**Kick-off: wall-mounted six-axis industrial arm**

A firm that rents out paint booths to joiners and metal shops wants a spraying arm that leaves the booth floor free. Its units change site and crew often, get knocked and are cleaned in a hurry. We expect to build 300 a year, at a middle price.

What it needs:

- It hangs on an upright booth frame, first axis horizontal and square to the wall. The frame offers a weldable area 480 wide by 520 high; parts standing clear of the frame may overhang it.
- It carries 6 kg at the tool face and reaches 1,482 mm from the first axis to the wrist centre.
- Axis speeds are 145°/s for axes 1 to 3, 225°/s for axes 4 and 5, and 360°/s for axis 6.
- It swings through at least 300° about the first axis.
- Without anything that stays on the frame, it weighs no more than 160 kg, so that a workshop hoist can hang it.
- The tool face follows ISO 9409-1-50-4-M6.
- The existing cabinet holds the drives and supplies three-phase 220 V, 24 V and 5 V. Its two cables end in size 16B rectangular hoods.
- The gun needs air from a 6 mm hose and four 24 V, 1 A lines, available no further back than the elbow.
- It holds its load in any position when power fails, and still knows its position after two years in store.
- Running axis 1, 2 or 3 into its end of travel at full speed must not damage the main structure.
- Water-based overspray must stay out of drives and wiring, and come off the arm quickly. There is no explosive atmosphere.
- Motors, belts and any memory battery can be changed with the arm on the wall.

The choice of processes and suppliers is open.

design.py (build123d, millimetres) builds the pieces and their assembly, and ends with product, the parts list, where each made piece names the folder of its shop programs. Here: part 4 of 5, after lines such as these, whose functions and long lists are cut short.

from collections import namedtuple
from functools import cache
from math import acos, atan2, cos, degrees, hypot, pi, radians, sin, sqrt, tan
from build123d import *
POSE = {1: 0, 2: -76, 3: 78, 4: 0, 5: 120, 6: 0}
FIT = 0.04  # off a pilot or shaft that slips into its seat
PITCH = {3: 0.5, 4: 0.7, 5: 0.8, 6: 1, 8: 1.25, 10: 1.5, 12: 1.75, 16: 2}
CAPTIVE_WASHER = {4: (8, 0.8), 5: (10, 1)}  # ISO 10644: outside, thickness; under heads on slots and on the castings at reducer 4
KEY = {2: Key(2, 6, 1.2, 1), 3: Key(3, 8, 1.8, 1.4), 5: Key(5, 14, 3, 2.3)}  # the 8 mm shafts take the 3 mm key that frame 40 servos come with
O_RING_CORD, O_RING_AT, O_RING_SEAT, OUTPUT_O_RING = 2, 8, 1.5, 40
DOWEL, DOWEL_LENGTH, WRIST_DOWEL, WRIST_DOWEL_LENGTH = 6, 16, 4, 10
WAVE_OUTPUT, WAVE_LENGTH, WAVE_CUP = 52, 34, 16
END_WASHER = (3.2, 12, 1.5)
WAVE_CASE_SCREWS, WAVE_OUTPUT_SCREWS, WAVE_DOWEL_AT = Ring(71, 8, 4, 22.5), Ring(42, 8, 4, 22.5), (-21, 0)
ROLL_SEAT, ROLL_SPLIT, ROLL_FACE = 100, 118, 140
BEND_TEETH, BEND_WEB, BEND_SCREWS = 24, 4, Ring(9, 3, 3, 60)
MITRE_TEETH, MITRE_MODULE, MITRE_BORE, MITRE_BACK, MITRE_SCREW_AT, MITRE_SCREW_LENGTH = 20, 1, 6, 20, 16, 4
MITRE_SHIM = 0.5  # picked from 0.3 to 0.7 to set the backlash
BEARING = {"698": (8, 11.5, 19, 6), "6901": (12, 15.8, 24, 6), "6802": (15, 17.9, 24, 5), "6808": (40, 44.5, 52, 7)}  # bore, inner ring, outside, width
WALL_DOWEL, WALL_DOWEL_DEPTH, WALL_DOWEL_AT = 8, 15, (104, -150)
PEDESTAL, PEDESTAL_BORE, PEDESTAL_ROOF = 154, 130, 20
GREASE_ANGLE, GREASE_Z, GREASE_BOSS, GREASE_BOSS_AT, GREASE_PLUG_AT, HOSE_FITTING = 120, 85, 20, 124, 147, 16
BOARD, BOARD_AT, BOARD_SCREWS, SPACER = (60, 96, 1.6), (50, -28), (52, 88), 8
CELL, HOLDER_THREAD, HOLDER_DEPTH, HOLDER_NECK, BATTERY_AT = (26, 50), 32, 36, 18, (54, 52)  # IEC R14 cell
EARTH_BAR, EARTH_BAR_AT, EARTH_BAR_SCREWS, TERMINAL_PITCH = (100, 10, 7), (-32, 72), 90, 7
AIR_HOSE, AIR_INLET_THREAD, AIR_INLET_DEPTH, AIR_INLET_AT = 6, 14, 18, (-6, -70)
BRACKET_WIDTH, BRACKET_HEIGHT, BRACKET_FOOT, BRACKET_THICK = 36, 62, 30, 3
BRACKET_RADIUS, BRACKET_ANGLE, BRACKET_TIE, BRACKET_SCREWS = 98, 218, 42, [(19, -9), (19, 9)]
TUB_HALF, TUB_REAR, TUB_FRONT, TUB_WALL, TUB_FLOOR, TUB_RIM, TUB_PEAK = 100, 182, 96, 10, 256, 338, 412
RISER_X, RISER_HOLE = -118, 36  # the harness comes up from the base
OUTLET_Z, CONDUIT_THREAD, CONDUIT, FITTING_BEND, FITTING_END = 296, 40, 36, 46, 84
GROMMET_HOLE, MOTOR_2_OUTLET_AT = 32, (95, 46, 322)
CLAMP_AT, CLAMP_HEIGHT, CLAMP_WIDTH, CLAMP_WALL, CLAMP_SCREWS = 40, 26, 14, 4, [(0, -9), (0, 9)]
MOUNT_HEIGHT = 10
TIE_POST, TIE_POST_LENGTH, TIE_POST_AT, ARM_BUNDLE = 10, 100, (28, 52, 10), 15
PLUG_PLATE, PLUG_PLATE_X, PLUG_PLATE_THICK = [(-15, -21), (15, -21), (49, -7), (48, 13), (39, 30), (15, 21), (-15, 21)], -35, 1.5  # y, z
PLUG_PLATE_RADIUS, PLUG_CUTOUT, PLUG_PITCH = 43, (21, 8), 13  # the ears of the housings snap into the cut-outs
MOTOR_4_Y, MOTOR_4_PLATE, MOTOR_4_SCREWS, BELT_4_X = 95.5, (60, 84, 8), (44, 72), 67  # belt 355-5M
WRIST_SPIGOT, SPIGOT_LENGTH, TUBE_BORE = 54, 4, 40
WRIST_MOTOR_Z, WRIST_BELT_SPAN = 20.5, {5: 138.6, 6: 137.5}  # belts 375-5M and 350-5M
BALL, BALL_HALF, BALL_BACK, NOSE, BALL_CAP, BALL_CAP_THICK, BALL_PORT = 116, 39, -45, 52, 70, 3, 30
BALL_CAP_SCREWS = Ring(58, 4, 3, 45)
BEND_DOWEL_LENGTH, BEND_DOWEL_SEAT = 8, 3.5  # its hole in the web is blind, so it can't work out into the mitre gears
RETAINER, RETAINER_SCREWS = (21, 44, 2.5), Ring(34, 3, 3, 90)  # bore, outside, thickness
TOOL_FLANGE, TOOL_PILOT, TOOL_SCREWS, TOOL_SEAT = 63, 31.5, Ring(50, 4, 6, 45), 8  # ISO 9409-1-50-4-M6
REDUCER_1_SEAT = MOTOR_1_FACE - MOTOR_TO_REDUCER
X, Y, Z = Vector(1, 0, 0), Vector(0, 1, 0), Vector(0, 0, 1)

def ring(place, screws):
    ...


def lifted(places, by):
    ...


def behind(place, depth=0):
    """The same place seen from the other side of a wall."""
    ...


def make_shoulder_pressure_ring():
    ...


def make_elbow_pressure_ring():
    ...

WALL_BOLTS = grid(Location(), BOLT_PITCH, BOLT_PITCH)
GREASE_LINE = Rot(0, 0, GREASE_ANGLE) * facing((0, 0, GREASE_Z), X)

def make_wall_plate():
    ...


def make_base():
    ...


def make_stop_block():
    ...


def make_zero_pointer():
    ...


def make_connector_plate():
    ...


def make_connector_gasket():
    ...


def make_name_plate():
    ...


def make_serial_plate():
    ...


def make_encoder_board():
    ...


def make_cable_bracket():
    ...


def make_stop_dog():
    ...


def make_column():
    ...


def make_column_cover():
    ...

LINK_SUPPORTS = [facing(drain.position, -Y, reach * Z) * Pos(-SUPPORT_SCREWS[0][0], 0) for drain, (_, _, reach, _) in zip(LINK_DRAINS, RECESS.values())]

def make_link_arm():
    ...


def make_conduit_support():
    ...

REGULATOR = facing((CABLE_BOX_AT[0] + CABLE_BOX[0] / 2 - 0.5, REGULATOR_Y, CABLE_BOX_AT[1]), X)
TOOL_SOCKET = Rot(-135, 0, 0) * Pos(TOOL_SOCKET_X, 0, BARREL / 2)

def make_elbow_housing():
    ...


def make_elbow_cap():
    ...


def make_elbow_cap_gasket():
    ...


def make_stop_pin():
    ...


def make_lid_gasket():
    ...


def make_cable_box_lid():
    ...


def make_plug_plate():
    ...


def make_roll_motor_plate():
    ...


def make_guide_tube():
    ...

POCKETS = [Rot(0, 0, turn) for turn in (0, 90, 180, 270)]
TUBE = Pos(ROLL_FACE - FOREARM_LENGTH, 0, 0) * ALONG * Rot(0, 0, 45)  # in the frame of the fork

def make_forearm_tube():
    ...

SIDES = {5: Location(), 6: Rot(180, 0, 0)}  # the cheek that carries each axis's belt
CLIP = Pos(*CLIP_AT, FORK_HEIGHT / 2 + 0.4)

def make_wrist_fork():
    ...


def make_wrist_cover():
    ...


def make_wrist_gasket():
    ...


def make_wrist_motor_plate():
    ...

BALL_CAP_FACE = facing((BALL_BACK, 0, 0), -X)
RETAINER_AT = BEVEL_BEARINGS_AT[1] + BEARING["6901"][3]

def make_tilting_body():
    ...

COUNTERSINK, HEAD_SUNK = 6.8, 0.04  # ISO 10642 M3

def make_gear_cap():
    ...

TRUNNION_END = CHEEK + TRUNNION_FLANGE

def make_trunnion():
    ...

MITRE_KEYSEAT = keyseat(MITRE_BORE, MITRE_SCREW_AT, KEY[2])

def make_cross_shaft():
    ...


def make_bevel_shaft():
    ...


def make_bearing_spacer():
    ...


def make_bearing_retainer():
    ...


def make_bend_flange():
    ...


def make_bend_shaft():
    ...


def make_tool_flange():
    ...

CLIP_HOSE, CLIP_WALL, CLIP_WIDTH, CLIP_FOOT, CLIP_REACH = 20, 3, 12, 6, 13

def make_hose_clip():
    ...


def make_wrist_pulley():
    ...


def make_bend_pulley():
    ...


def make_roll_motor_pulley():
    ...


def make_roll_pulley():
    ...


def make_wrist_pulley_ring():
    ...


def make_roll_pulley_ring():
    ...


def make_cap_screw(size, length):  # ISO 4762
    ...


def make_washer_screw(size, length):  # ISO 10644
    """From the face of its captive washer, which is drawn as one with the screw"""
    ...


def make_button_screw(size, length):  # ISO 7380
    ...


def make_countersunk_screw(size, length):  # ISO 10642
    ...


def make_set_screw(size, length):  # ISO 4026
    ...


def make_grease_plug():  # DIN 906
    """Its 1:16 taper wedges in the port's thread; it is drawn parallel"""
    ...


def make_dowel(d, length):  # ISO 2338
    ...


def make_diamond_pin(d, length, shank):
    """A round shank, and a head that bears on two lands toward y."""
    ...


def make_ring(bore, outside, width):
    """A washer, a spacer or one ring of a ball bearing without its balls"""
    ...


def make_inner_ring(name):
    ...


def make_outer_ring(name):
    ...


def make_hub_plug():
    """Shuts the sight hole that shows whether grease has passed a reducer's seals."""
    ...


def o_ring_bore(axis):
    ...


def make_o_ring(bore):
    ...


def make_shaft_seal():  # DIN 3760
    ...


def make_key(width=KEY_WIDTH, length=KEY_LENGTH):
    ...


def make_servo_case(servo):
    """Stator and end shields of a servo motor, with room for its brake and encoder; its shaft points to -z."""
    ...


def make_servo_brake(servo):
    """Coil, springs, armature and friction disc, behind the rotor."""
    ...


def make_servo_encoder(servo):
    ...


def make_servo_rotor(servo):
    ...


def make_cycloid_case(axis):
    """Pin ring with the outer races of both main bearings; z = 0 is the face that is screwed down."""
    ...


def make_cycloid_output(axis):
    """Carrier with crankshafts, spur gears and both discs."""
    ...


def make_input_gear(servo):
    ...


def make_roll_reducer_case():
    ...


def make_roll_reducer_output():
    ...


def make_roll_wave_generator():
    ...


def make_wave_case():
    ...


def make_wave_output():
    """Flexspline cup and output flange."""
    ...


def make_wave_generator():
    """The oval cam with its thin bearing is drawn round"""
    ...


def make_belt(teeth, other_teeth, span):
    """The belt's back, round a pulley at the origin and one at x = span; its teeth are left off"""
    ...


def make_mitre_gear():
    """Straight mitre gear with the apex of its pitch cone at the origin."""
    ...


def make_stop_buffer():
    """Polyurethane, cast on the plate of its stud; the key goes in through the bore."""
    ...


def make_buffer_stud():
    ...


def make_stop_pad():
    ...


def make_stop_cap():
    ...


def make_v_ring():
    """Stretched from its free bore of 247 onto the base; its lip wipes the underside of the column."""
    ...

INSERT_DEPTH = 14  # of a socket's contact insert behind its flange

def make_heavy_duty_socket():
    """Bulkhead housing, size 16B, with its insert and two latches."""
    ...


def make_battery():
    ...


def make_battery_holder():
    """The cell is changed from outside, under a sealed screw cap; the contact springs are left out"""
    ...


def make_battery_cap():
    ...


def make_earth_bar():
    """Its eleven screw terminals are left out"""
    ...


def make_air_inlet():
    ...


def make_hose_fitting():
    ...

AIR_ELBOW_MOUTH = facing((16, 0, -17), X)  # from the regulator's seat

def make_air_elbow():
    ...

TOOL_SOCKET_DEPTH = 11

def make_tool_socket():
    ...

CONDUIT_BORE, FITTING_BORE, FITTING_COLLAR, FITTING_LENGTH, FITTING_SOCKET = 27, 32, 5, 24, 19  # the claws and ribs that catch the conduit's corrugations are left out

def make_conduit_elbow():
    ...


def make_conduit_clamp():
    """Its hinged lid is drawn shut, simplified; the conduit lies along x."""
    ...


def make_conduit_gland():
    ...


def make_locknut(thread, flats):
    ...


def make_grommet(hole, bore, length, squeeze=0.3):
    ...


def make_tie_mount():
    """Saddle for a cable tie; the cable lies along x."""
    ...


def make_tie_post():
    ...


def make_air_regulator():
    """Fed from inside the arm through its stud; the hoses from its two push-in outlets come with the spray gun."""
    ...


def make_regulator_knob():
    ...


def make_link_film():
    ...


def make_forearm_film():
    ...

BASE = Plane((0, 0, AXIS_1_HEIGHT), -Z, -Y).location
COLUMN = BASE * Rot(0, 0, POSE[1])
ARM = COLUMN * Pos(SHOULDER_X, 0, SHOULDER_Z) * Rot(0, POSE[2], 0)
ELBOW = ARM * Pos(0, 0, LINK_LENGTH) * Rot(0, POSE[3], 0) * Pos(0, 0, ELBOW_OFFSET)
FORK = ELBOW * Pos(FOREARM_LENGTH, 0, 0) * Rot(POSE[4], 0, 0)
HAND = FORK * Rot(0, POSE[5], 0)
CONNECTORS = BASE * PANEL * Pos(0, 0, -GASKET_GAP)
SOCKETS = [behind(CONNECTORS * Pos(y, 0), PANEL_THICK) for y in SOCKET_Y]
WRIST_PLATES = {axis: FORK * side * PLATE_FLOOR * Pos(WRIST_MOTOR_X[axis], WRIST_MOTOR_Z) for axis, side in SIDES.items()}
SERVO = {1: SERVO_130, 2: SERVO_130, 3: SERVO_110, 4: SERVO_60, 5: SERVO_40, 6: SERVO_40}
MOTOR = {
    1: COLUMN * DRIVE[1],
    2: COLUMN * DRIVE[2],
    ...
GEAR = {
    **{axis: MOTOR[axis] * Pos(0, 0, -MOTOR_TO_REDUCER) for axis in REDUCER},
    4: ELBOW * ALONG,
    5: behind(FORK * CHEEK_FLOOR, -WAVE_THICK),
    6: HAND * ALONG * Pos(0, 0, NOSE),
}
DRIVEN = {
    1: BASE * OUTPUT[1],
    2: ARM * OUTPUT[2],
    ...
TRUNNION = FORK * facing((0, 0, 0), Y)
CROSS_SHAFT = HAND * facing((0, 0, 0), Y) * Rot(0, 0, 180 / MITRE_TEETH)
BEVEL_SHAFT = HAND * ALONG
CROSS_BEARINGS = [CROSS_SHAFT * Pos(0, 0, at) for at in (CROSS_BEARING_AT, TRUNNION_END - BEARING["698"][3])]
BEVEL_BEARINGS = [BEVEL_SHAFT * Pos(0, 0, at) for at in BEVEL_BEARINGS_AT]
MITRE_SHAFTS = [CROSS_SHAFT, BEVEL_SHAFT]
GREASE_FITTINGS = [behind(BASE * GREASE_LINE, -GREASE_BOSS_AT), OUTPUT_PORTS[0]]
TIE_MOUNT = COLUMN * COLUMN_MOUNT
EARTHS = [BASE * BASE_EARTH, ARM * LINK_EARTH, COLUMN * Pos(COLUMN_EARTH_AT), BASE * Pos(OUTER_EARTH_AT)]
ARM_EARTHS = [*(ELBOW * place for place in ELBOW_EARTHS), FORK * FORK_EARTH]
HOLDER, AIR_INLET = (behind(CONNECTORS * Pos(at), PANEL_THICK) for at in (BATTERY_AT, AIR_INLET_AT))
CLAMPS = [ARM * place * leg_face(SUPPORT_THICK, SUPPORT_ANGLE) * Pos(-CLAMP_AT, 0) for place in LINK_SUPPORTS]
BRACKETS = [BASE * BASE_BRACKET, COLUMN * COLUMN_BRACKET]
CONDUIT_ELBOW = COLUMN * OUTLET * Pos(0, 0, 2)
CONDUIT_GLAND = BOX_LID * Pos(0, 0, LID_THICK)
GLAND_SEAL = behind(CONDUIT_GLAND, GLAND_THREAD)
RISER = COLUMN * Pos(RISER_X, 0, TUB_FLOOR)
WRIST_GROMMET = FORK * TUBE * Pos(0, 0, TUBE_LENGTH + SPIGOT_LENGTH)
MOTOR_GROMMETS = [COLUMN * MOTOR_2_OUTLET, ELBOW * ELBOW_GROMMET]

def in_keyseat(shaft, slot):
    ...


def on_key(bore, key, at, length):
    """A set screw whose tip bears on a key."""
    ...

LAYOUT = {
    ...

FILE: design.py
    "Gear cap": (["tilting body"], [HAND * BALL_CAP_FACE]),
    "Gear cap screw": (["tilting body"], ring(HAND * BALL_CAP_FACE * Pos(0, 0, BALL_CAP_THICK - HEAD_SUNK), BALL_CAP_SCREWS)),
    "Trunnion": (["forearm"], [TRUNNION]),
    "Trunnion screw": (["forearm"], ring(TRUNNION * Pos(0, 0, TRUNNION_END), WAVE_CASE_SCREWS)),
    "Trunnion bearing inner": (["forearm"], [TRUNNION * Pos(0, 0, BALL_HALF - BEARING["6808"][3])]),
    "Trunnion bearing outer": (["tilting body"], [TRUNNION * Pos(0, 0, BALL_HALF - BEARING["6808"][3])]),
    "Cross bearing inner": (["cross shaft"], CROSS_BEARINGS),
    "Cross bearing outer": (["forearm"], CROSS_BEARINGS),
    "Bevel bearing inner": (["bevel shaft"], BEVEL_BEARINGS),
    "Bevel bearing outer": (["tilting body"], BEVEL_BEARINGS),
    "Cross shaft": (["cross shaft"], [CROSS_SHAFT]),
    "Bevel shaft": (["bevel shaft"], [BEVEL_SHAFT]),
    "Bearing spacer": (["tilting body"], [BEVEL_SHAFT]),
    "Bearing retainer": (["tilting body"], [BEVEL_SHAFT * Pos(0, 0, RETAINER_AT)]),
    "Retainer screw": (["tilting body"], ring(BEVEL_SHAFT * Pos(0, 0, RETAINER_AT + RETAINER[2] - HEAD_SUNK), RETAINER_SCREWS)),
    "Mitre gear": (["cross shaft", "bevel shaft"], MITRE_SHAFTS),
    "Mitre gear shim": (["cross shaft", "bevel shaft"], lifted(MITRE_SHAFTS, MITRE_BACK)),
    "Mitre gear key": (["cross shaft", "bevel shaft"], [in_keyseat(shaft, MITRE_KEYSEAT) for shaft in MITRE_SHAFTS]),
    "Mitre gear screw": (["cross shaft", "bevel shaft"], [shaft * on_key(MITRE_BORE, KEY[2], MITRE_SCREW_AT, MITRE_SCREW_LENGTH) for shaft in MITRE_SHAFTS]),
    "Tool flange": (["flange"], [DRIVEN[6] * Pos(0, 0, WAVE_LENGTH)]),
    "Tool flange screw": (["flange"], ring(DRIVEN[6] * Pos(0, 0, WAVE_LENGTH + TOOL_SEAT), WAVE_OUTPUT_SCREWS)),
    "Hose clip": (["forearm"], [FORK * CLIP]),
    "Hose clip screw": (["forearm"], [FORK * CLIP * Pos(0, 0, CLIP_FOOT)]),
}


def copies(name, piece):
    return [place * piece for place in LAYOUT[name][1]]


def every(name):
    return [f"{name}-{k + 1}" for k in range(len(LAYOUT[name][1]))]


def point(place, *at):
    return list((place * Pos(*at or (0, 0, 0))).position)


def way(place, direction=Z):
    return list((place * Pos(direction)).position - place.position)


def thread_list(bores):
    return [{"male": False, "d": size, "pitch": bore.pitch, "from": point(place), "to": point(place, 0, 0, -depth)} for bore in bores for size, depth in bore.steps for place in bore.places]


def stud(d, pitch, length):
    return [{"male": True, "d": d, "pitch": pitch, "from": [0, 0, 0], "to": [0, 0, -length]}]


def washer_screw(size, length, grams, finish="blackened steel"):
    outside, thick = CAPTIVE_WASHER[size]
    name = f"socket cap screw M{size}x{length} with captive washer {outside} x {thick}, to ISO 10644, class 10.9"
    return {"bought": name, "material": "steel", "finish": finish, "grams": grams, "threads": stud(size, PITCH[size], length - thick)}


def diamond_pin(d, length, grams):
    return {"bought": f"diamond locating pin {d} x {length}, hardened, shank m6, head {d - FIT:g}", "material": "steel", "finish": "steel", "grams": grams}


def nut_thread(d, pitch, length=5):
    return [{"male": False, "d": d, "pitch": pitch, "from": [0, 0, 0], "to": [0, 0, length]}]


def put(*names, side=1, travel=60):
    """A step of assembly: pieces or single copies come in along the z of the first, from its + or - side."""
    chosen = [copy for name in names for copy in (every(name) if name in LAYOUT else [name])]
    piece, _, number = chosen[0].rpartition("-")
    return {"put": chosen, "from": way(LAYOUT[piece][1][int(number) - 1], side * Z), "travel": travel}


def unit(name, steps, place, side=1, travel=120):
    """A group that is built aside, and the step that fits it."""
    return [{"group": name, "steps": steps}, {"put": [f"@{name}"], "from": way(place, side * Z), "travel": travel}]


def hinge(name, fixed, moving, place, direction=Z):
    return {"name": name, "type": "hinge", "on": fixed, "moves": moving, "at": point(place), "axis": way(place, direction)}


# ======== Wiring

# Rails, all but the battery's from the cabinet, which also holds the drives, the fuses and the two-channel stop circuit:
#   220 V three-phase from each axis's drive, by the power socket to its motor: 9, 9, 4, 1.7, 1.1 and 1.1 A
#   24 V from each drive's brake output, by the power socket to its brake: 0.9, 0.9, 0.6, 0.3, 0.3 and 0.3 A; a stop drops it and the brakes close
#   5 V 0.6 A by the signal socket and the encoder board to the six encoders, each in one screened cable with its back-up and its RS-485 pair
#   3.6 V 0.3 mA from the battery by the encoder board, through a diode and a resistor, to keep the turn counters while the cabinet is off
#   four lines of 24 V 1 A for the tool, by the signal socket and the encoder board to the socket on the elbow; beside them runs its air, from the inlet to the regulator
# The power socket's leading PE contact feeds the earth bar, and that each motor and an earth screw on bare metal in base, column, link arm, elbow and fork.
# Every screen runs from its encoder's case to the board, which earths it to the connector plate and passes it on to the cabinet.
# Motor wires are 600 V singles inside castings, sleeves and conduits, and sheathed cable with a sealed plug where they come out to a motor.
# Axes 2 and 3 are crossed by free loops of corrugated polyurethane conduit, held at both ends, which bend with the joint.
# In them, and in the braided sleeve through the forearm, the wires lie loose, so that each twists by itself: 320 degrees a metre at most, of the 450 that a 4 mm cable bears.
# Where the bundle enters the elbow it is blocked with sealant under a shrink sleeve; the gland's insert closes on that, and a tie on the post takes the pull.
MOTOR_WIRE = {1: ("AWG14", 9, 0.9), 2: ("AWG14", 9, 0.9), 3: ("AWG18", 4, 0.6), 4: ("AWG22", 1.7, 0.3), 5: ("AWG22", 1.1, 0.3), 6: ("AWG22", 1.1, 0.3)}
MOTOR_CABLE = {1: "6x1.5", 2: "6x1.5", 3: "6x0.75", 4: "6x0.34"}
MOTOR_PLUGS = {130: ("M17 6", "M12 8"), 110: ("M17 6", "M12 8"), 60: ("M12 power 6", "M12 8"), 40: ("Micro-Fit 2x3", "Nano-Fit 2x4")}
ENCODER_CORES = [("+5V", "red", 0.1), ("GND", "black", 0.1), ("VBAT", "orange", 0.001), ("GND", "brown", 0.001), ("SD{}P", "blue", 0.02), ("SD{}N", "white", 0.02), ("SCREEN", "grey", 0)]
TOOL_CORES = [(f"TOOL{k}", colour, 1) for k, colour in enumerate(("brown", "white", "blue", "black"), 1)]
SINGLE = "PTFE flex 600 V"
CONTACT_PITCH = 7
TRUNK, BRANCH = 20, 10  # bundles through axis 1, and to motor 2 or the wrist
SHOULDER_LOOP = 400
ELBOW_LOOP = 295  # with 40 of slack for the far end of axis 3
SERVICE_LOOP = 290  # stowed in the connector box, so that its plate comes 180 off with everything plugged in
# In the plug plate under the elbow cap: parted, they let the belt of axis 4 out.
WRIST_PLUGS = {"wrist motors": ("Micro-Fit 2x6", PLUG_PITCH), "wrist encoder 5": ("JST SM 7", 0), "wrist encoder 6": ("JST SM 7", -PLUG_PITCH)}
THREADED = {"fitted_in_place": True}  # the crimped contacts are drawn through first, and then pushed into their housing


def servo_parts(axis):
    return [RATING[axis][0].replace("-", f" {part}-") for part in ("stator", "rotor", "brake", "encoder")]


def socket_end(name, place, count, **more):
    """Crimp contacts that click into the insert, as ferrules"""
    pins = {str(k + 1): ((k % 4 - 1.5) * CONTACT_PITCH, (k // 4 - (count - 1) // 4 / 2) * CONTACT_PITCH) for k in range(count)} | more
    return {"on": name, "by": "ferrule", "at": point(place, 0, 0, -INSERT_DEPTH), "out": way(place, -Z), "row": way(place, Y),
            "pins": {pin: point(place, *at, -INSERT_DEPTH) for pin, at in pins.items()}}


def motor_ends(axis, **more):
    servo, place = SERVO[axis], MOTOR[axis]
    return {
        f"{kind} {axis}": {"on": servo_parts(axis)[0], "by": plug, "at": point(place, *mouth), "out": way(place, Vector(servo.out)), "row": way(place, Y), "keyed": "marked with the axis number", **more}
        for kind, plug, mouth in zip(("motor", "encoder"), MOTOR_PLUGS[servo.frame], servo.sockets)
    }


def motor_cores(axis):
    """Net, size, colour and current, in the order of the motor's pins."""
    size, amps, brake = MOTOR_WIRE[axis]
    return [(f"U{axis}", size, "red", amps), (f"V{axis}", size, "white", amps), (f"W{axis}", size, "black", amps),
            (f"BRAKE{axis}P", "AWG24", "yellow", brake), (f"BRAKE{axis}N", "AWG24", "blue", brake), ("PE", size, "green-yellow", 0)]


def pins(end, count=6, before=0):
    return [f"{end}.{before + k + 1}" for k in range(count)]


def motor_wires(axis, starts, ends):
    return [[net, a, b, f"{size} {colour} {SINGLE}", amps] for (net, size, colour, amps), a, b in zip(motor_cores(axis), starts, ends)]


def cable(kind, start, end, cores, **more):
    return {"kind": kind, "from": start, "to": end, "cores": [[net, str(pin), str(pin), colour, amps] for pin, (net, *_, colour, amps) in enumerate(cores, 1)], **more}


def encoder_cable(axis, start, end):
    return cable("3x2x0.14 screened robot cable", start, end, [(net.format(axis), *rest) for net, *rest in ENCODER_CORES], d=4)


def earth_end(screw, size, place, out):
    return {"on": screw, "by": f"ring M{size}", "at": point(place), "out": out, "row": way(place)}


def hold(place, at, along, **by):
    return {**by, "at": point(place, *at), "along": way(place, along)}


def lead(frame, *points):
    return [point(frame, *at) for at in points]


def covered(cover, *via):
    return {"via": list(via), "cover": cover}


def wrist_plugs(side, other, **more):
    return {name: {"on": "Plug plate-1", "by": plug, "at": point(ELBOW, PLUG_PLATE_X, 0, z), "out": way(ELBOW, side * X), "row": way(ELBOW, Y),
                   "mates": f"{other}.{name}", "keyed": "marked with the axis number", **THREADED, **more}
            for name, (plug, z) in WRIST_PLUGS.items()}

def arm_harness():
    bar, tool_socket, air_elbow = CONNECTORS * Pos(*EARTH_BAR_AT, EARTH_BAR[2]), ELBOW * behind(TOOL_SOCKET, TOOL_SOCKET_DEPTH), ELBOW * REGULATOR * AIR_ELBOW_MOUTH
    ends = {
        "power": socket_end("Power socket-1", SOCKETS[0], 5 * len(MOTOR), PE=(0, -5 * CONTACT_PITCH)),
        "bar": {"on": "Earth bar-1", "by": "ferrule", "at": point(bar), "out": way(bar), "row": way(bar, X), "pitch": TERMINAL_PITCH},
        "base earth": earth_end("Earth screw-1", 5, EARTHS[0], way(BASE)),
        "link earth": earth_end("Earth screw-2", 5, EARTHS[1], way(ARM)),
        "column earth": earth_end("Earth screw-3", 5, EARTHS[2], way(COLUMN, -X)),
        "elbow earth": earth_end("Arm earth screw-1", 4, ARM_EARTHS[0], way(ELBOW, Vector(0, -0.8, -0.6))),
        "board tool": {"board": "Encoder board-1", "ref": "J9"},
        "tool": {"on": "Tool socket-1", "by": "solder", "at": point(tool_socket), "out": way(tool_socket), "row": way(tool_socket, X), "pitch": 2},
        "air inlet": {"on": "Air inlet-1", "by": "fitting", "at": point(AIR_INLET, 0, 0, -AIR_INLET_DEPTH), "out": way(AIR_INLET, -Z)},
        "regulator": {"on": "Air elbow-1", "by": "fitting", "at": point(air_elbow), "out": way(air_elbow)},
        "jacket 1": hold(COLUMN, (-106, -4, 284), Vector(0.7, -0.2, 0.7), by="strip", body="column"),
        "jacket 2": hold(TIE_MOUNT, (-30, 0, MOUNT_HEIGHT + BRANCH / 2 + 2), X, by="strip", body="column"),
        "jacket 3": hold(MOTOR_GROMMETS[1], (0, 0, -50), Z, by="strip", body="elbow"),
        "jacket 4": hold(MOTOR_GROMMETS[1], (0, 0, -30), Z, by="strip", body="elbow"),
        **wrist_plugs(-1, "Wrist", after="Plug plate screw-2"),
    }
    bonds = [("power.PE", "AWG12"), ("base earth.1", "AWG14"), ("column earth.1", "AWG14"), ("link earth.1", "AWG18"), ("elbow earth.1", "AWG18")]
    wires = [["PE", f"bar.{terminal}", end, f"{size} green-yellow {SINGLE}"] for terminal, (end, size) in enumerate(bonds, 1)]
    cables = [cable("4x0.14 robot cable", "board tool", "tool", TOOL_CORES), {"kind": "PU hose 6x4", "d": AIR_HOSE, "from": "air inlet", "to": "regulator"}]
    for axis in MOTOR:
        ends[f"board {axis}"] = {"board": "Encoder board-1", "ref": f"J{axis}", "keyed": "marked with the axis number"}
        starts = [*pins("power", 5, 5 * (axis - 1)), f"bar.{len(bonds) + axis}"]
        if axis in SIDES:
            wires += motor_wires(axis, starts, pins("wrist motors", before=6 * (axis - 5)))
            cables += [encoder_cable(axis, f"board {axis}", f"wrist encoder {axis}")]
        else:
            ends |= motor_ends(axis, **(THREADED if axis > 2 else {}))
            wires += motor_wires(axis, starts, pins(f"jacket {axis}"))
            cables += [encoder_cable(axis, f"board {axis}", f"encoder {axis}"), cable(f"{MOTOR_CABLE[axis]} robot cable", f"jacket {axis}", f"motor {axis}", motor_cores(axis))]
    tied = (BRACKET_THICK + TRUNK / 2, 0, BRACKET_TIE)
    holds = {
        "signals": hold(BASE, (-158, 22, 56), Vector(0.75, -0.65, 0)),
        "mains": hold(BASE, (-175, -35, 135), Vector(0.5, 0.85, 0.1)),
        "base tie": hold(BRACKETS[0], tied, Y, tie="Cable bracket-1"),
        "column tie": hold(BRACKETS[1], tied, Y, tie="Cable bracket-2"),
        "riser": hold(RISER, (0, 0, -6), Z, by="Riser grommet-1", after="Riser grommet-1"),
        "tub grommet": hold(MOTOR_GROMMETS[0], (0, 0, -4), Z, by="Motor grommet-1", after="Motor grommet-1"),
        "tub tie": hold(TIE_MOUNT, (0, 0, MOUNT_HEIGHT + BRANCH / 2 + 2), X, tie="Tie mount-1"),
        "bend": hold(CONDUIT_ELBOW, (FITTING_END - FITTING_SOCKET / 2, 0, FITTING_COLLAR + FITTING_BEND), X, by="Conduit elbow-1", after="Conduit locknut-1"),
        "clamp 2": hold(CLAMPS[0], (0, 0, CLAMP_HEIGHT), X, by="Conduit clamp-1", after="Support screw-4"),
        "link 2": hold(ARM, (0, -118, 150), Z, body="link arm"),
        "link 3": hold(ARM, (0, -115, 370), Z, body="link arm"),
        "clamp 3": hold(CLAMPS[1], (0, 0, CLAMP_HEIGHT), -X, by="Conduit clamp-2", after="Support screw-4"),
        "gland": hold(CONDUIT_GLAND, (0, 0, FITTING_LENGTH - FITTING_SOCKET / 2), -Z, by="Conduit gland-1", after="Conduit gland-1"),
        "seal": hold(GLAND_SEAL, (0, 0, -4), Z, by="Gland seal-1", after="Gland seal-1"),
        "barrel": hold(ELBOW, (TIE_POST_AT[0], -36, TIE_POST_AT[2] + (TIE_POST + ARM_BUNDLE + 1) / 2), Y, tie="Tie post-1", after="Lid screw-4"),
        "hose tie": hold(ELBOW, (TIE_POST_AT[0], 32, TIE_POST_AT[2] + (TIE_POST + AIR_HOSE) / 2), X, tie="Tie post-1", after="Lid screw-4"),
        "elbow grommet": hold(MOTOR_GROMMETS[1], (0, 0, -4), Z, by="Motor grommet-2", after="Motor grommet-2"),
    }
    conduit = f"conduit {CONDUIT_BORE}"
    loop = [point(BASE * Rot(0, 0, BRACKET_ANGLE + angle), BRACKET_RADIUS + BRACKET_THICK + TRUNK / 2, 0, z)
            for angle, z in ((30, 56), (60, 56), (95, 56), (120, 77), (131, 128), (120, 179), (95, 200), (60, 200), (30, 200))]
    runs = [
        *[[f"board {axis}", 80 if axis % 2 else 90, "signals"] for axis in MOTOR],
        ["board tool", 95, "signals"],
        ["air inlet", 110, *lead(BASE, (-200, 20, 30)), "signals"],
        covered("braid", "signals", SERVICE_LOOP, *lead(BASE, (-148, -22, 66), (-165, -48, 94), (-160, -20, 120), (-145, 10, 98), (-130, -10, 68)), "base tie"),
        ["power", 85, "mains"],
        covered("braid", "mains", SERVICE_LOOP, *lead(BASE, (-170, 20, 145), (-158, 56, 118), (-142, 48, 72), (-128, 5, 46)), "base tie"),
        ["bar", 95, "mains"],
        ["base earth", 190, *lead(BASE, (-205, -60, 50), (-165, -70, 60)), "mains"],
        covered("braid", "base tie", 570, *loop, "column tie"),
        covered("braid", "column tie", 105, "riser"),
        ["riser", 75, "column earth"],
        covered("sleeve", "riser", 37, "jacket 1"),
        ["jacket 1", 66, "motor 1"],
        ["riser", 120, "encoder 1"],
        covered("sleeve", "riser", 160, *lead(COLUMN, (-80, 70, 298)), "jacket 2"),
        ["jacket 2", 30, "tub tie", 104, *lead(COLUMN, (45, 66, 312)), "tub grommet", 92, "motor 2"],
        ["tub grommet", 120, "encoder 2"],
        covered("sleeve", "riser", 235, *lead(CONDUIT_ELBOW, (0, 0, -20), (13, 0, 38)), "bend"),
        covered(conduit, "bend", SHOULDER_LOOP, *lead(COLUMN, (60, -160, 298), (160, -195, 335), (175, -200, 410)), "clamp 2"),
        covered(conduit, "clamp 2", 88, "link 2"),
        covered("sleeve", "link 2", 225, "link 3"),
        ["link 2", 180, *lead(ARM, (14, -120, 180), (28, -105, 150)), "link earth"],
        covered(conduit, "link 3", 87, "clamp 3"),
        covered(conduit, "clamp 3", ELBOW_LOOP, *lead(ELBOW, (10, -190, -115), (20, -212, -45)), "gland"),
        covered("shrink", "gland", 22, "seal", 78, "barrel"),
        ["barrel", 125, "jacket 3", 20, "jacket 4", 26, "elbow grommet"],
        ["barrel", 98, *lead(ELBOW, (20, -12, 23), (6, 12, 21), (14, 30, 18)), "hose tie", 133, *lead(ELBOW, (52, 6, 20)), "regulator"],
        ["barrel", 115, "tool"],
        ["barrel", 105, "elbow earth"],
        *[["barrel", length, *lead(ELBOW, (0, -14, 26), (-50, -33, 30)), name] for name, length in zip(WRIST_PLUGS, (145, 170, 175))],
        ["elbow grommet", 195, *lead(ELBOW, (-50, 140, -90)), "motor 3"],
        ["elbow grommet", 158, *lead(ELBOW, (-50, 130, -80)), "encoder 3"],
        ["elbow grommet", 64, "motor 4"],
        ["elbow grommet", 44, "encoder 4"],
    ]
    return {"name": "Arm", "after": "Earth screw-3", "ends": ends, "holds": holds, "runs": runs, "wires": wires, "cables": cables}


def wrist_harness():
    ends = wrist_plugs(1, "Arm") | motor_ends(5) | motor_ends(6) | {
        "elbow earth": earth_end("Arm earth screw-2", 4, ARM_EARTHS[1], way(ELBOW, Vector(0, -0.92, -0.4))),
        "fork earth": earth_end("Arm earth screw-3", 4, ARM_EARTHS[2], way(FORK, -Z)),
    }
    holds = {
        "post": hold(ELBOW, (TIE_POST_AT[0], 0, TIE_POST_AT[2] - (TIE_POST + BRANCH) / 2), X, tie="Tie post-1", after="Plug plate screw-2"),
        "wrist grommet": hold(WRIST_GROMMET, (0, 0, -5), Z, by="Wrist grommet-1", after="Wrist grommet-1"),
    }
    runs = [
        *[[name, length, "post"] for name, length in zip(WRIST_PLUGS, (60, 52, 55))],
        ["elbow earth", 88, *lead(ELBOW, (-30, 0, 30)), "post"],
        covered("braid", "post", 564, "wrist grommet"),  # with so little slack that it hangs clear of the casting
        ["wrist grommet", 75, "fork earth"],
        *[["wrist grommet", length, f"{kind} {axis}"] for axis in SIDES for kind, length in (("motor", 80), ("encoder", 76))],
    ]
    wires = [wire for axis in SIDES for wire in motor_wires(axis, pins("wrist motors", before=6 * (axis - 5)), pins(f"motor {axis}"))]
    return {"name": "Wrist", "after": "Forearm screw-12", "ends": ends, "holds": holds, "runs": runs,
            "wires": [*wires, ["PE", "elbow earth.1", "fork earth.1", f"AWG18 green-yellow {SINGLE}"]],
            "cables": [encoder_cable(axis, f"wrist encoder {axis}", f"encoder {axis}") for axis in SIDES]}


def harnesses():
    data = [(net.format(axis), f"AWG26 {colour}", load) for axis in MOTOR for net, colour, load in ENCODER_CORES[4:6]]
    link = [("+5V", "AWG22 red", 0.6), ("GND", "AWG22 black", 0.6), *data, *[("SCREEN", "AWG22 grey", 0)] * 2, *((net, f"AWG24 {colour}", load) for net, colour, load in TOOL_CORES)]
    return [
        arm_harness(),
        wrist_harness(),
        {"name": "Signal link", "after": "Plate earth screw-2",
         "ends": {"socket": socket_end("Signal socket-1", SOCKETS[1], len(link)), "board": {"board": "Encoder board-1", "ref": "J7"}},
         "runs": [covered("twisted", "socket", 80, "board")],
         "wires": [[net, f"socket.{pin}", f"board.{pin}", kind, load] for pin, (net, kind, load) in enumerate(link, 1)]},
        {"name": "Battery lead", "after": "Plate earth screw-2",
         "ends": {"cell": {"on": "Battery holder-1", "by": "lead", "at": point(HOLDER, 0, 0, -HOLDER_DEPTH), "out": way(CONNECTORS), "row": way(CONNECTORS, X), "pitch": 2.5},
                  "board": {"board": "Encoder board-1", "ref": "J8"}},
         "runs": [["cell", 60, "board"]],
         "wires": [["CELL", "cell.1", "board.1", "AWG26 red", 0.001], ["GND", "cell.2", "board.2", "AWG26 black", 0.001]]},
        {"name": "Grease line", "after": "Grease fitting-2",
         "ends": {end: {"on": fitting, "by": "fitting", "at": point(place, 0, 0, HOSE_FITTING), "out": way(place)}
                  for end, fitting, place in zip(("inlet", "reducer"), every("Grease fitting"), GREASE_FITTINGS)},
         "runs": [["inlet", 150, *lead(BASE * GREASE_LINE, (0, 0, PEDESTAL_BORE / 2)), "reducer"]],
         "cables": [{"kind": "PU hose 6x4", "d": AIR_HOSE, "from": "inlet", "to": "reducer"}]},
    ]


# ======== Order of assembly


def geared_motor(axis):
    """A servo with its key and input gear, fitted through its shaft seal."""
    steps = [put(*servo_parts(axis)), put(f"Shaft key-{axis}"), put(f"Reducer {axis} input gear", side=-1), put(f"Sealing washer-{axis}"), put(f"Input gear screw-{axis}")]
    return [put(f"Shaft seal-{axis}", travel=160), *unit(f"motor {axis}", steps, MOTOR[axis], travel=260), put(f"Motor {axis} screw", travel=220)]


def greased(axis):
    """The closed joint is filled from its output side until grease leaves the port by the motor; a tenth is drawn off again, as room for it when warm."""
    return [put(f"Grease plug-{axis}", travel=150 if axis == 1 else 30), put(f"Grease plug-{axis + 3}", travel=90)]


def cycloid(axis):
    steps = [put(f"Reducer {axis} case", f"Reducer {axis} output"), put(f"Reducer {axis} O-ring")]
    return [*unit(f"reducer {axis}", steps, GEAR[axis], -1), put(f"Reducer {axis} case screw")]


def wrist_motor(axis, k):
    steps = [put(f"Wrist motor plate-{k}"), put(*servo_parts(axis)), put(f"Motor {axis} screw", travel=100),
             put(f"Wrist pulley key-{k}"), put(f"Wrist pulley-{k}"), put(f"Wrist pulley ring-{k}"), put(f"Wrist pulley screw-{k}")]
    return [*unit(f"motor {axis}", steps, WRIST_PLATES[axis]), put(f"Motor {axis} plate screw")]


def wave_generator(axis, k):
    return [put(f"Wave generator key-{k + 1}", travel=20), put(f"Reducer {axis} wave generator"), put(f"End washer-{k}"), put(f"End screw-{k}")]


def mitre_gear(k):
    return [put(f"Mitre gear shim-{k}", side=-1), put(f"Mitre gear key-{k}"), put(f"Mitre gear-{k}", side=-1), put(f"Mitre gear screw-{k}")]


def conduit_support(k):
    steps = [put(f"Conduit support-{k}"), put(f"Conduit clamp-{k}"), put(f"Clamp screw-{2 * k - 1}", f"Clamp screw-{2 * k}")]
    return unit(f"conduit support {k}", steps, ARM * LINK_SUPPORTS[k - 1])


def order():
    column = [
        put("Column"), *cycloid(1), put("Cable bracket-2"), put("Bracket screw-3", "Bracket screw-4"), put("Side plug"),
        put("Stop dog"), *(put(f"Stop buffer-{k}", f"Buffer stud-{k}") for k in (1, 2)),
        put("Tie mount", travel=150), put("Tie mount screw", travel=150), put("Earth washer-3", travel=120), put("Earth screw-3", travel=120),
    ]
    link_arm = [
        put("Link arm"), put("Output dowel-2", "Output dowel-3"), put("Output O-ring-2", "Output O-ring-3"), put("Blanking screw"),
        put("Earth washer-2", travel=90), put("Earth screw-2", travel=90),
    ]
    # The wrist dowels are pressed in on the bench, so that no force passes a crossed-roller bearing.
    # The anvil stands under the rim of output 4, under the forearm's flange, and in the cup of output 6.
    roll_reducer = [
        put("Reducer 4 case", "Reducer 4 output", "Reducer 4 wave generator"), put("Wrist dowel-1"),
        put("Wave generator key-1"), put("Roll pulley"), put("Roll pulley screw"),
    ]
    forearm = [put("Forearm tube"), put("Wrist dowel-2")]
    flange_reducer = [put("Reducer 6 case", "Reducer 6 output"), put("Wrist dowel-3")]
    roll_motor = [
        put("Roll motor plate"), put(*servo_parts(4)), put("Motor 4 screw", travel=110),
        put("Roll motor key"), put("Roll motor pulley"), put("Roll pulley ring"), put("Roll motor pulley screw"),
    ]
    lid = [put("Cable box lid"), put("Conduit gland"), put("Conduit locknut-2"), put("Gland seal"), put("Lid gasket", side=-1)]
    elbow = [
        put("Elbow housing"), *cycloid(3), *geared_motor(3), *unit("reducer 4", roll_reducer, GEAR[4]), put("Reducer 4 case screw", travel=190),
        put("Tie post", travel=190), put("Arm earth washer-1", "Arm earth washer-2"), put("Arm earth screw-1", "Arm earth screw-2"), put("Tool socket", travel=30),
        put("Stop pin"), put("Stop cap"), put("Hub plug-2"), put("Blanking plug-1"), put("Blanking plug-2"), put("Box screw"), put("Air regulator", "Regulator knob", travel=30),
        {"put": every("Air elbow"), "path": [way(ELBOW, -14 * X), way(ELBOW, -60 * Y)]},
    ]
    barrel = [
        *unit("lid", lid, CONDUIT_GLAND), put("Lid screw"), put("Motor grommet-2"),
        # The belt lies in its case when the motor's pulley dips into it, and is then slid onto the roll pulley
        *unit("motor 4", roll_motor, MOTOR[4], travel=160), {"put": every("Roll belt"), "in_place": "threaded"}, put("Roll plate screw", travel=130),
    ]
    trunnion = [
        put("Trunnion"), put("Cross bearing inner-1", "Cross bearing outer-1", side=-1), put("Cross bearing inner-2", "Cross bearing outer-2"),
        put("Cross shaft", side=-1), *mitre_gear(1), put("Wrist pulley key-3"), put("Wrist pulley-3"), put("Wrist pulley screw-3"),
    ]
    bend_input = [
        put("Bend flange"), put("Bend bearing inner-1", "Bend bearing outer-1"), put("Bend bearing inner-2", "Bend bearing outer-2", side=-1),
        put("Bend shaft", side=-1), *wave_generator(5, 1), put("Bend pulley"), put("Bend pulley screw"),
    ]
    bevel = [
        put("Bevel shaft"), put("Bevel bearing inner-1", "Bevel bearing outer-1", side=-1), put("Bearing spacer"),
        put("Bevel bearing inner-2", "Bevel bearing outer-2"), *mitre_gear(2),
    ]
    wrist = [
        put("Wrist fork"), {"put": every("Tilting body"), "from": way(FORK, X), "travel": 130}, put("Bend dowel"),
        put("Reducer 5 case", "Reducer 5 output", side=-1), *unit("input 5", bend_input, GEAR[5], -1), put("Reducer 5 case screw"), put("Reducer 5 output screw", travel=90),
        *unit("bevel shaft", bevel, GEAR[6]), put("Bearing retainer"), put("Retainer screw"), *wave_generator(6, 2),
        *unit("reducer 6", flange_reducer, GEAR[6], travel=60), put("Reducer 6 case screw"), put("Tool flange"), put("Tool flange screw"),
        put("Trunnion bearing inner", "Trunnion bearing outer"), *unit("trunnion", trunnion, TRUNNION), put("Trunnion screw"),
        put("Gear cap O-ring"), put("Gear cap"), put("Gear cap screw"), put("Fork blanking screw"), put("Hose clip"), put("Hose clip screw"),
        put("Arm earth washer-3"), put("Arm earth screw-3"),
    ]
    pockets = [
        {"put": [copy], "path": [way(FORK, -31 * X), way(FORK * TUBE * POCKETS[k // 2], 30 * X)]} for k, copy in enumerate(every("Wrist screw"))
    ]
    conduit = [put("Conduit elbow"), put("Conduit washer", side=-1)]
    bolts = [
        {"put": [copy], "path": [way(BASE, 60 * Z), way(BASE, place.position)]} for piece in ("Wall washer", "Wall bolt") for copy, place in zip(every(piece), WALL_BOLTS)
    ]
    connectors = [
        put("Connector plate"), put("Power socket", "Signal socket"), put("Socket screw"), put("Board spacer"), put("Encoder board"), put("Board screw"),
        put("Battery holder"), put("Holder nut"), put("Battery", side=-1), put("Battery cap"), put("Air inlet"), put("Air inlet nut"),
        put("Earth bar"), put("Plate earth washer"), put("Plate earth screw"), put("Connector gasket"),
    ]
    return [
        put("Base"), put("Name plate", "Serial plate"), put("Cable bracket-1", travel=220), put("Bracket screw-1", "Bracket screw-2", travel=220),
        put("Earth washer-1"), put("Earth screw-1"), put("Earth washer-4"), put("Earth screw-4"), put("Stop block"), put("Stop block screw"), put("Stop pad-1"), put("Stop pad-2"),
        put("Zero pointer"), put("Pointer screw"), put("V-ring"), put("Output dowel-1"), put("Output O-ring-1"),
        {"put": ["Grease fitting-1"], "path": [way(GREASE_FITTINGS[0], 15 * Z), way(BASE, 180 * Z)]}, put("Grease fitting-2", travel=200),
        # On the bench the base end of the arm harness goes down through the open riser hole and is tied to the column's bracket.
        # With the column hanging over the open base, the loop is laid round the pedestal and tied. Each split grommet is pressed in round its bundle afterwards.
        *unit("column", column, COLUMN), put("Reducer 1 output screw", travel=220), put("Riser grommet", travel=120), put("Motor grommet-1"), *geared_motor(1), *greased(1),
        *cycloid(2), *geared_motor(2), put("Hub plug-1"),
        *unit("link arm", link_arm, DRIVEN[2], -1),
        put("Shoulder pressure ring", travel=100), put("Reducer 2 output screw", travel=100), *greased(2), *unit("elbow", elbow, DRIVEN[3]),
        put("Elbow pressure ring", travel=100), put("Reducer 3 output screw", travel=100), *greased(3), *conduit_support(1), *conduit_support(2), put("Support screw", travel=90),
        # The arm's branch, still without its plug housings, is drawn through bend, conduits, link arm and lid.
        *unit("conduit", conduit, CONDUIT_ELBOW), {"put": ["Conduit locknut-1"], "path": [way(COLUMN, 80 * Y), way(COLUMN, -20 * X), way(COLUMN, 70 * Z), way(COLUMN, -100 * X)]},
        *barrel, put("Guide tube", travel=100), put("Guide tube screw"), *unit("forearm", forearm, GEAR[4], travel=60), put("Forearm screw", travel=40),
        # The wrist harness goes in from the open tip of the forearm, its bare contacts first.
        put("Plug plate", side=-1), put("Plug plate screw"), put("Wrist grommet"),
        *unit("wrist", wrist, WRIST_GROMMET), *pockets, *wrist_motor(5, 1), *wrist_motor(6, 2),
        {"put": every("Bend belt") + every("Flange belt"), "in_place": "threaded"},
        *unit("connector plate", connectors, CONNECTORS, -1), put("Connector plate screw"), put("Column cover", travel=15), put("Column cover screw", travel=20),
        put("Elbow cap gasket"), put("Elbow cap"), put("Elbow cap screw"),
        put("Wrist gasket-1"), put("Wrist cover-1"), put("Left cover screw"), put("Wrist gasket-2"), put("Wrist cover-2"), put("Right cover screw"),
        {"put": every("Link film") + every("Forearm film"), "in_place": "wound"},
        # The finished arm is hoisted onto the dowels of the fixed plate; here the plate comes to the arm
        *unit("wall", [put("Wall plate"), put("Wall dowel")], BASE, -1), *bolts,
    ]


ORANGE, CHARCOAL, MOTOR_BLACK, YELLOW = "#e0862a paint", "#34353a paint", "#1c1d22 paint", "#c9a227 plastic"
MOTOR_NAME = {
    1: "AC servo motor, frame 130, 220 V 2 kW, 6.4 N m, 3000 rpm (4500 at most), with 24 V 8 N m brake and absolute encoder",
    3: "AC servo motor, frame 110, 220 V 750 W, 2.4 N m, 3000 rpm (4500 at most), with 24 V 4 N m brake and absolute encoder",
    4: "AC servo motor, frame 60, 220 V 200 W, 0.64 N m, 3000 rpm (5000 at most), with 24 V 1.3 N m brake and absolute encoder",
    5: "AC servo motor, frame 40, 220 V 100 W, 0.32 N m, 3000 rpm (5000 at most), with 24 V 0.32 N m brake and absolute encoder",
}
REDUCER_NAME = {
    1: "cycloidal reducer RV-80N, 129:1, with main bearings and input gear",
    2: "cycloidal reducer RV-42N, 126:1, with main bearings and input gear",
    3: "cycloidal reducer RV-25N, 126:1, with main bearings and input gear",
    4: "hollow strain wave reducer unit, size 25, 50:1, sealed, with crossed-roller bearing",
    5: "strain wave reducer unit, size 17, 50:1, with crossed-roller output bearing and keyed wave generator, for axis 5",
    6: "strain wave reducer unit, size 17, 50:1, with crossed-roller output bearing and keyed wave generator, for axis 6",
}
BUFFER_NAME = "stop buffer 24 x 22, polyurethane 65 Shore D on a steel plate with an M8 stud"
LINKS = ["base", "column", "link arm", "elbow", "forearm", "tilting body", "flange"]
AXES = {1: (DRIVEN[1], Z), 2: (DRIVEN[2], Z), 3: (DRIVEN[3], Z), 4: (GEAR[4] * Pos(0, 0, ROLL_SPLIT), Z), 5: (FORK, Y), 6: (GEAR[6], Z)}
# Motor, then rated and peak torque in N m and speed in degrees a second at the joint: within motor x ratio x efficiency and the reducer's rating.
RATING = {1: ("Main motor-1", 620, 1850, 145), 2: ("Main motor-2", 412, 1029, 145), 3: ("Elbow motor-1", 230, 612, 145),
          4: ("Roll motor-1", 36, 105, 225), 5: ("Wrist motor-1", 18, 44, 225), 6: ("Wrist motor-2", 11, 33, 360)}
# A spraying pass, in degrees from the calibration pose.
PASS = [(34, 10, -2, 10, 60, 0), (-35, 25, -15, -40, 45, 180), (35, 45, -35, 40, 20, -180), (-25, 20, -60, -90, -45, 90), tuple(POSE.values())]


def bodies():
    found = {link: [] for link in LINKS}
    for name, (carriers, _) in LAYOUT.items():
        for k, copy in enumerate(every(name)):
            found.setdefault(carriers[min(k, len(carriers) - 1)], []).append(copy)
    return found


if __name__ == "__main__":
    assembly = Compound(children=[
        *copies("Base", make_base()),  # Base
        *copies("Wall plate", make_wall_plate()),  # Wall plate
        *copies("Wall washer", make_ring(17, 30, 3)),  # Wall washer
        *copies("Wall bolt", make_cap_screw(16, 45)),  # Wall bolt
        *copies("Wall dowel", make_dowel(WALL_DOWEL, 30)),  # Wall dowel
        *copies("Name plate", make_name_plate()),  # Name plate
        *copies("Serial plate", make_serial_plate()),  # Serial plate
        *copies("Stop block", make_stop_block()),  # Stop block
        *copies("Stop pad", make_stop_pad()),  # Stop pad
        *copies("Stop block screw", make_cap_screw(8, 20)),  # Stop block screw
        *copies("Zero pointer", make_zero_pointer()),  # Zero pointer
        *copies("Pointer screw", make_button_screw(5, 10)),  # Pointer screw
        *copies("V-ring", make_v_ring()),  # V-ring
        *copies("Connector gasket", make_connector_gasket()),  # Connector gasket
        *copies("Connector plate", make_connector_plate()),  # Connector plate
        *copies("Connector plate screw", make_cap_screw(5, 12)),  # Connector plate screw
        *copies("Power socket", make_heavy_duty_socket()),  # Power socket
        *copies("Signal socket", make_heavy_duty_socket()),  # Signal socket
        *copies("Socket screw", make_cap_screw(4, 8)),  # Socket screw
        *copies("Encoder board", make_encoder_board()),  # Encoder board
        *copies("Board spacer", make_ring(3.2, 6, SPACER)),  # Board spacer
        *copies("Board screw", make_cap_screw(3, 14)),  # Board screw
        *copies("Battery", make_battery()),  # Battery
        *copies("Battery holder", make_battery_holder()),  # Battery holder
        *copies("Battery cap", make_battery_cap()),  # Battery cap
        *copies("Holder nut", make_locknut(HOLDER_THREAD, 36)),  # Holder nut
        *copies("Air inlet", make_air_inlet()),  # Air inlet
        *copies("Air inlet nut", make_locknut(AIR_INLET_THREAD, 17)),  # Air inlet nut
        *copies("Earth bar", make_earth_bar()),  # Earth bar
        *copies("Earth washer", make_ring(5.3, 10, 1)),  # Earth washer
        *copies("Earth screw", make_cap_screw(5, 8)),  # Earth screw
        *copies("Plate earth washer", make_ring(4.3, 8, 0.8)),  # Plate earth washer
        *copies("Plate earth screw", make_cap_screw(4, 12)),  # Plate earth screw
        *copies("Arm earth washer", make_ring(4.3, 8, 0.8)),  # Arm earth washer
        *copies("Arm earth screw", make_cap_screw(4, 8)),  # Arm earth screw
        *copies("Cable bracket", make_cable_bracket()),  # Cable bracket
        *copies("Bracket screw", make_cap_screw(5, 10)),  # Bracket screw
        *copies("Reducer 1 case", make_cycloid_case(1)),  # Reducer 1 case
        *copies("Reducer 1 output", make_cycloid_output(1)),  # Reducer 1 output
        *copies("Reducer 1 input gear", make_input_gear(SERVO[1])),  # Reducer 1 input gear
        *copies("Reducer 1 O-ring", make_o_ring(o_ring_bore(1))),  # Reducer 1 O-ring
        *copies("Reducer 1 case screw", make_cap_screw(8, 35)),  # Reducer 1 case screw
        *copies("Reducer 1 output screw", make_cap_screw(10, 35)),  # Reducer 1 output screw
        *copies("Reducer 2 case", make_cycloid_case(2)),  # Reducer 2 case
        *copies("Reducer 2 output", make_cycloid_output(2)),  # Reducer 2 output
        *copies("Reducer 2 input gear", make_input_gear(SERVO[2])),  # Reducer 2 input gear
        *copies("Reducer 2 O-ring", make_o_ring(o_ring_bore(2))),  # Reducer 2 O-ring
        *copies("Reducer 2 case screw", make_cap_screw(6, 30)),  # Reducer 2 case screw
        *copies("Shoulder pressure ring", make_shoulder_pressure_ring()),  # Shoulder pressure ring
        *copies("Reducer 2 output screw", make_cap_screw(10, 40)),  # Reducer 2 output screw
        *copies("Reducer 3 case", make_cycloid_case(3)),  # Reducer 3 case
        *copies("Reducer 3 output", make_cycloid_output(3)),  # Reducer 3 output
        *copies("Reducer 3 input gear", make_input_gear(SERVO[3])),  # Reducer 3 input gear
        *copies("Reducer 3 O-ring", make_o_ring(o_ring_bore(3))),  # Reducer 3 O-ring
        *copies("Reducer 3 case screw", make_cap_screw(5, 30)),  # Reducer 3 case screw
        *copies("Elbow pressure ring", make_elbow_pressure_ring()),  # Elbow pressure ring
        *copies("Reducer 3 output screw", make_cap_screw(8, 35)),  # Reducer 3 output screw
        *copies("Output dowel", make_diamond_pin(DOWEL, DOWEL_LENGTH, DOWEL_LENGTH / 2)),  # Output dowel
        *copies("Output O-ring", make_o_ring(OUTPUT_O_RING)),  # Output O-ring
        *copies("Shaft seal", make_shaft_seal()),  # Shaft seal
        *copies("Main motor stator", make_servo_case(SERVO[1])),  # Main motor stator
        *copies("Main motor brake", make_servo_brake(SERVO[1])),  # Main motor brake
        *copies("Main motor encoder", make_servo_encoder(SERVO[1])),  # Main motor encoder
        *copies("Main motor rotor", make_servo_rotor(SERVO[1])),  # Main motor rotor
        *copies("Elbow motor stator", make_servo_case(SERVO[3])),  # Elbow motor stator
        *copies("Elbow motor brake", make_servo_brake(SERVO[3])),  # Elbow motor brake
        *copies("Elbow motor encoder", make_servo_encoder(SERVO[3])),  # Elbow motor encoder
        *copies("Elbow motor rotor", make_servo_rotor(SERVO[3])),  # Elbow motor rotor
        *copies("Roll motor stator", make_servo_case(SERVO[4])),  # Roll motor stator
        *copies("Roll motor brake", make_servo_brake(SERVO[4])),  # Roll motor brake
        *copies("Roll motor encoder", make_servo_encoder(SERVO[4])),  # Roll motor encoder
        *copies("Roll motor rotor", make_servo_rotor(SERVO[4])),  # Roll motor rotor
        *copies("Wrist motor stator", make_servo_case(SERVO[5])),  # Wrist motor stator
        *copies("Wrist motor brake", make_servo_brake(SERVO[5])),  # Wrist motor brake
        *copies("Wrist motor encoder", make_servo_encoder(SERVO[5])),  # Wrist motor encoder
        *copies("Wrist motor rotor", make_servo_rotor(SERVO[5])),  # Wrist motor rotor
        *copies("Shaft key", make_key()),  # Shaft key
        *copies("Sealing washer", make_ring(6.7, 11, 1)),  # Sealing washer
        *copies("Input gear screw", make_cap_screw(6, 30)),  # Input gear screw
        *copies("Motor 1 screw", make_cap_screw(8, 25)),  # Motor 1 screw
        *copies("Motor 2 screw", make_cap_screw(8, 25)),  # Motor 2 screw
        *copies("Motor 3 screw", make_cap_screw(8, 25)),  # Motor 3 screw
        *copies("Column", make_column()),  # Column
        *copies("Column cover", make_column_cover()),  # Column cover
        *copies("Column cover screw", make_button_screw(4, 10)),  # Column cover screw
        *copies("Stop buffer", make_stop_buffer()),  # Stop buffer
        *copies("Buffer stud", make_buffer_stud()),  # Buffer stud
        *copies("Stop pin", make_stop_pin()),  # Stop pin
        *copies("Stop cap", make_stop_cap()),  # Stop cap
        *copies("Side plug", make_set_screw(8, 10)),  # Side plug
        *copies("Stop dog", make_stop_dog()),  # Stop dog
        *copies("Grease plug", make_grease_plug()),  # Grease plug
        *copies("Grease fitting", make_hose_fitting()),  # Grease fitting
        *copies("Hub plug", make_hub_plug()),  # Hub plug
        *copies("Blanking plug", make_hub_plug()),  # Blanking plug
        *copies("Box screw", make_button_screw(4, 6)),  # Box screw
        *copies("Riser grommet", make_grommet(RISER_HOLE, 20, TUB_FLOOR - REDUCER_1_SEAT)),  # Riser grommet
        *copies("Motor grommet", make_grommet(GROMMET_HOLE, 13, TUB_WALL)),  # Motor grommet
        *copies("Wrist grommet", make_grommet(TUBE_BORE, 9, 12)),  # Wrist grommet
        *copies("Conduit washer", make_ring(CONDUIT_THREAD + 0.5, 54, 2)),  # Conduit washer
        *copies("Conduit elbow", make_conduit_elbow()),  # Conduit elbow
        *copies("Conduit gland", make_conduit_gland()),  # Conduit gland
        *copies("Gland seal", make_grommet(FITTING_BORE, ARM_BUNDLE, 10, squeeze=1.2)),  # Gland seal
        *copies("Conduit locknut", make_locknut(CONDUIT_THREAD, 46)),  # Conduit locknut
        *copies("Tie mount", make_tie_mount()),  # Tie mount
        *copies("Tie mount screw", make_button_screw(5, 12)),  # Tie mount screw
        *copies("Conduit support", make_conduit_support()),  # Conduit support
        *copies("Support screw", make_button_screw(5, 12)),  # Support screw
        *copies("Conduit clamp", make_conduit_clamp()),  # Conduit clamp
        *copies("Clamp screw", make_button_screw(5, 8)),  # Clamp screw
        *copies("Link arm", make_link_arm()),  # Link arm
        *copies("Blanking screw", make_button_screw(5, 8)),  # Blanking screw
        *copies("Link film", make_link_film()),  # Link film
        *copies("Elbow housing", make_elbow_housing()),  # Elbow housing
        *copies("Elbow cap gasket", make_elbow_cap_gasket()),  # Elbow cap gasket
        *copies("Elbow cap", make_elbow_cap()),  # Elbow cap
        *copies("Elbow cap screw", make_cap_screw(4, 16)),  # Elbow cap screw
        *copies("Lid gasket", make_lid_gasket()),  # Lid gasket
        *copies("Cable box lid", make_cable_box_lid()),  # Cable box lid

        *copies("Lid screw", make_button_screw(4, 12)),  # Lid screw
        *copies("Air regulator", make_air_regulator()),  # Air regulator
        *copies("Regulator knob", make_regulator_knob()),  # Regulator knob
        *copies("Air elbow", make_air_elbow()),  # Air elbow
        *copies("Tool socket", make_tool_socket()),  # Tool socket
        *copies("Tie post", make_tie_post()),  # Tie post
        *copies("Plug plate", make_plug_plate()),  # Plug plate
        *copies("Plug plate screw", make_button_screw(4, 8)),  # Plug plate screw
        *copies("Roll motor plate", make_roll_motor_plate()),  # Roll motor plate
        *copies("Roll plate screw", make_washer_screw(5, 20)),  # Roll plate screw
        *copies("Motor 4 screw", make_cap_screw(5, 14)),  # Motor 4 screw
        *copies("Reducer 4 case", make_roll_reducer_case()),  # Reducer 4 case
        *copies("Reducer 4 output", make_roll_reducer_output()),  # Reducer 4 output
        *copies("Reducer 4 wave generator", make_roll_wave_generator()),  # Reducer 4 wave generator
        *copies("Reducer 4 case screw", make_washer_screw(4, 16)),  # Reducer 4 case screw
        *copies("Roll pulley", make_roll_pulley()),  # Roll pulley
        *copies("Roll pulley screw", make_set_screw(3, 5)),  # Roll pulley screw
        *copies("Roll motor key", make_key(*KEY[5][:2])),  # Roll motor key
        *copies("Wrist pulley key", make_key(*KEY[3][:2])),  # Wrist pulley key
        *copies("Wave generator key", make_key(*KEY[3][:2])),  # Wave generator key
        *copies("Roll motor pulley", make_roll_motor_pulley()),  # Roll motor pulley
        *copies("Roll motor pulley screw", make_set_screw(4, 5)),  # Roll motor pulley screw
        *copies("Bend pulley", make_bend_pulley()),  # Bend pulley
        *copies("Bend pulley screw", make_countersunk_screw(3, 8)),  # Bend pulley screw
        *copies("Wrist pulley", make_wrist_pulley()),  # Wrist pulley
        *copies("Wrist pulley screw", make_set_screw(3, 4)),  # Wrist pulley screw
        *copies("Roll pulley ring", make_roll_pulley_ring()),  # Roll pulley ring
        *copies("Wrist pulley ring", make_wrist_pulley_ring()),  # Wrist pulley ring
        *copies("Roll belt", make_belt(40, 25, MOTOR_4_Y)),  # Roll belt
        *copies("Bend belt", make_belt(BEND_TEETH, 15, WRIST_BELT_SPAN[5])),  # Bend belt
        *copies("Flange belt", make_belt(15, 15, WRIST_BELT_SPAN[6])),  # Flange belt
        *copies("Guide tube", make_guide_tube()),  # Guide tube
        *copies("Guide tube screw", make_cap_screw(3, 10)),  # Guide tube screw
        *copies("Forearm tube", make_forearm_tube()),  # Forearm tube
        *copies("Forearm screw", make_washer_screw(4, 25)),  # Forearm screw
        *copies("Forearm film", make_forearm_film()),  # Forearm film
        *copies("Wrist fork", make_wrist_fork()),  # Wrist fork
        *copies("Wrist screw", make_cap_screw(5, 30)),  # Wrist screw
        *copies("Wrist dowel", make_diamond_pin(WRIST_DOWEL, WRIST_DOWEL_LENGTH, WRIST_DOWEL_LENGTH / 2)),  # Wrist dowel
        *copies("Bend dowel", make_diamond_pin(WRIST_DOWEL, BEND_DOWEL_LENGTH, BEND_DOWEL_SEAT)),  # Bend dowel
        *copies("Fork blanking screw", make_button_screw(4, 8)),  # Fork blanking screw
        *copies("Wrist gasket", make_wrist_gasket()),  # Wrist gasket
        *copies("Wrist cover", make_wrist_cover()),  # Wrist cover
        *copies("Left cover screw", make_cap_screw(3, 10)),  # Left cover screw
        *copies("Right cover screw", make_cap_screw(3, 10)),  # Right cover screw
        *copies("Wrist motor plate", make_wrist_motor_plate()),  # Wrist motor plate
        *copies("Motor 5 screw", make_cap_screw(4, 10)),  # Motor 5 screw
        *copies("Motor 5 plate screw", make_washer_screw(4, 12)),  # Motor 5 plate screw
        *copies("Motor 6 screw", make_cap_screw(4, 10)),  # Motor 6 screw
        *copies("Motor 6 plate screw", make_washer_screw(4, 12)),  # Motor 6 plate screw
        *copies("Reducer 5 case", make_wave_case()),  # Reducer 5 case
        *copies("Reducer 5 output", make_wave_output()),  # Reducer 5 output
        *copies("Reducer 5 wave generator", make_wave_generator()),  # Reducer 5 wave generator
        *copies("Reducer 6 case", make_wave_case()),  # Reducer 6 case
        *copies("Reducer 6 output", make_wave_output()),  # Reducer 6 output
        *copies("Reducer 6 wave generator", make_wave_generator()),  # Reducer 6 wave generator
        *copies("End washer", make_ring(*END_WASHER)),  # End washer
        *copies("End screw", make_button_screw(3, 8)),  # End screw
        *copies("Bend flange", make_bend_flange()),  # Bend flange
        *copies("Bend shaft", make_bend_shaft()),  # Bend shaft
        *copies("Bend bearing inner", make_inner_ring("6802")),  # Bend bearing inner
        *copies("Bend bearing outer", make_outer_ring("6802")),  # Bend bearing outer
        *copies("Reducer 5 case screw", make_button_screw(4, 16)),  # Reducer 5 case screw
        *copies("Reducer 5 output screw", make_cap_screw(4, 12)),  # Reducer 5 output screw
        *copies("Reducer 6 case screw", make_cap_screw(4, 16)),  # Reducer 6 case screw
        *copies("Tilting body", make_tilting_body()),  # Tilting body
        *copies("Gear cap O-ring", make_o_ring(BALL_PORT)),  # Gear cap O-ring
        *copies("Gear cap", make_gear_cap()),  # Gear cap
        *copies("Gear cap screw", make_countersunk_screw(3, 8)),  # Gear cap screw
        *copies("Trunnion", make_trunnion()),  # Trunnion
        *copies("Trunnion screw", make_cap_screw(4, 10)),  # Trunnion screw
        *copies("Trunnion bearing inner", make_inner_ring("6808")),  # Trunnion bearing inner
        *copies("Trunnion bearing outer", make_outer_ring("6808")),  # Trunnion bearing outer
        *copies("Cross bearing inner", make_inner_ring("698")),  # Cross bearing inner
        *copies("Cross bearing outer", make_outer_ring("698")),  # Cross bearing outer
        *copies("Bevel bearing inner", make_inner_ring("6901")),  # Bevel bearing inner
        *copies("Bevel bearing outer", make_outer_ring("6901")),  # Bevel bearing outer
        *copies("Cross shaft", make_cross_shaft()),  # Cross shaft
        *copies("Bevel shaft", make_bevel_shaft()),  # Bevel shaft
        *copies("Bearing spacer", make_bearing_spacer()),  # Bearing spacer
        *copies("Bearing retainer", make_bearing_retainer()),  # Bearing retainer
        *copies("Retainer screw", make_countersunk_screw(3, 8)),  # Retainer screw
        *copies("Mitre gear", make_mitre_gear()),  # Mitre gear
        *copies("Mitre gear shim", make_ring(MITRE_BORE, 12, MITRE_SHIM)),  # Mitre gear shim
        *copies("Mitre gear key", make_key(*KEY[2][:2])),  # Mitre gear key
        *copies("Mitre gear screw", make_set_screw(3, MITRE_SCREW_LENGTH)),  # Mitre gear screw
        *copies("Tool flange", make_tool_flange()),  # Tool flange
        *copies("Tool flange screw", make_cap_screw(4, 14)),  # Tool flange screw
        *copies("Hose clip", make_hose_clip()),  # Hose clip
        *copies("Hose clip screw", make_button_screw(4, 12)),  # Hose clip screw
    ])

    product = {
        "name": "Wall-mounted six-axis industrial arm, 6 kg",
        "yearly": 300,
        "pieces": {
            "Base": {"folder": "base", "material": "cast iron", "finish": CHARCOAL},
            "Wall plate": {"folder": "wall_plate", "material": "mild steel S235", "finish": "#d8d9d4 paint"},
            "Wall washer": {"bought": "ISO7089 M16"},
            "Wall bolt": {"bought": "ISO4762 M16x45"},
            "Wall dowel": {"bought": "ISO2338 8x30"},
            "Name plate": {"folder": "name_plate", "material": "aluminium 5052-H32", "finish": "aluminium"},
            "Serial plate": {"folder": "serial_plate", "material": "aluminium 5052-H32", "finish": "aluminium"},
            "Stop block": {"folder": "stop_block", "material": "steel C45", "finish": "zinc steel"},
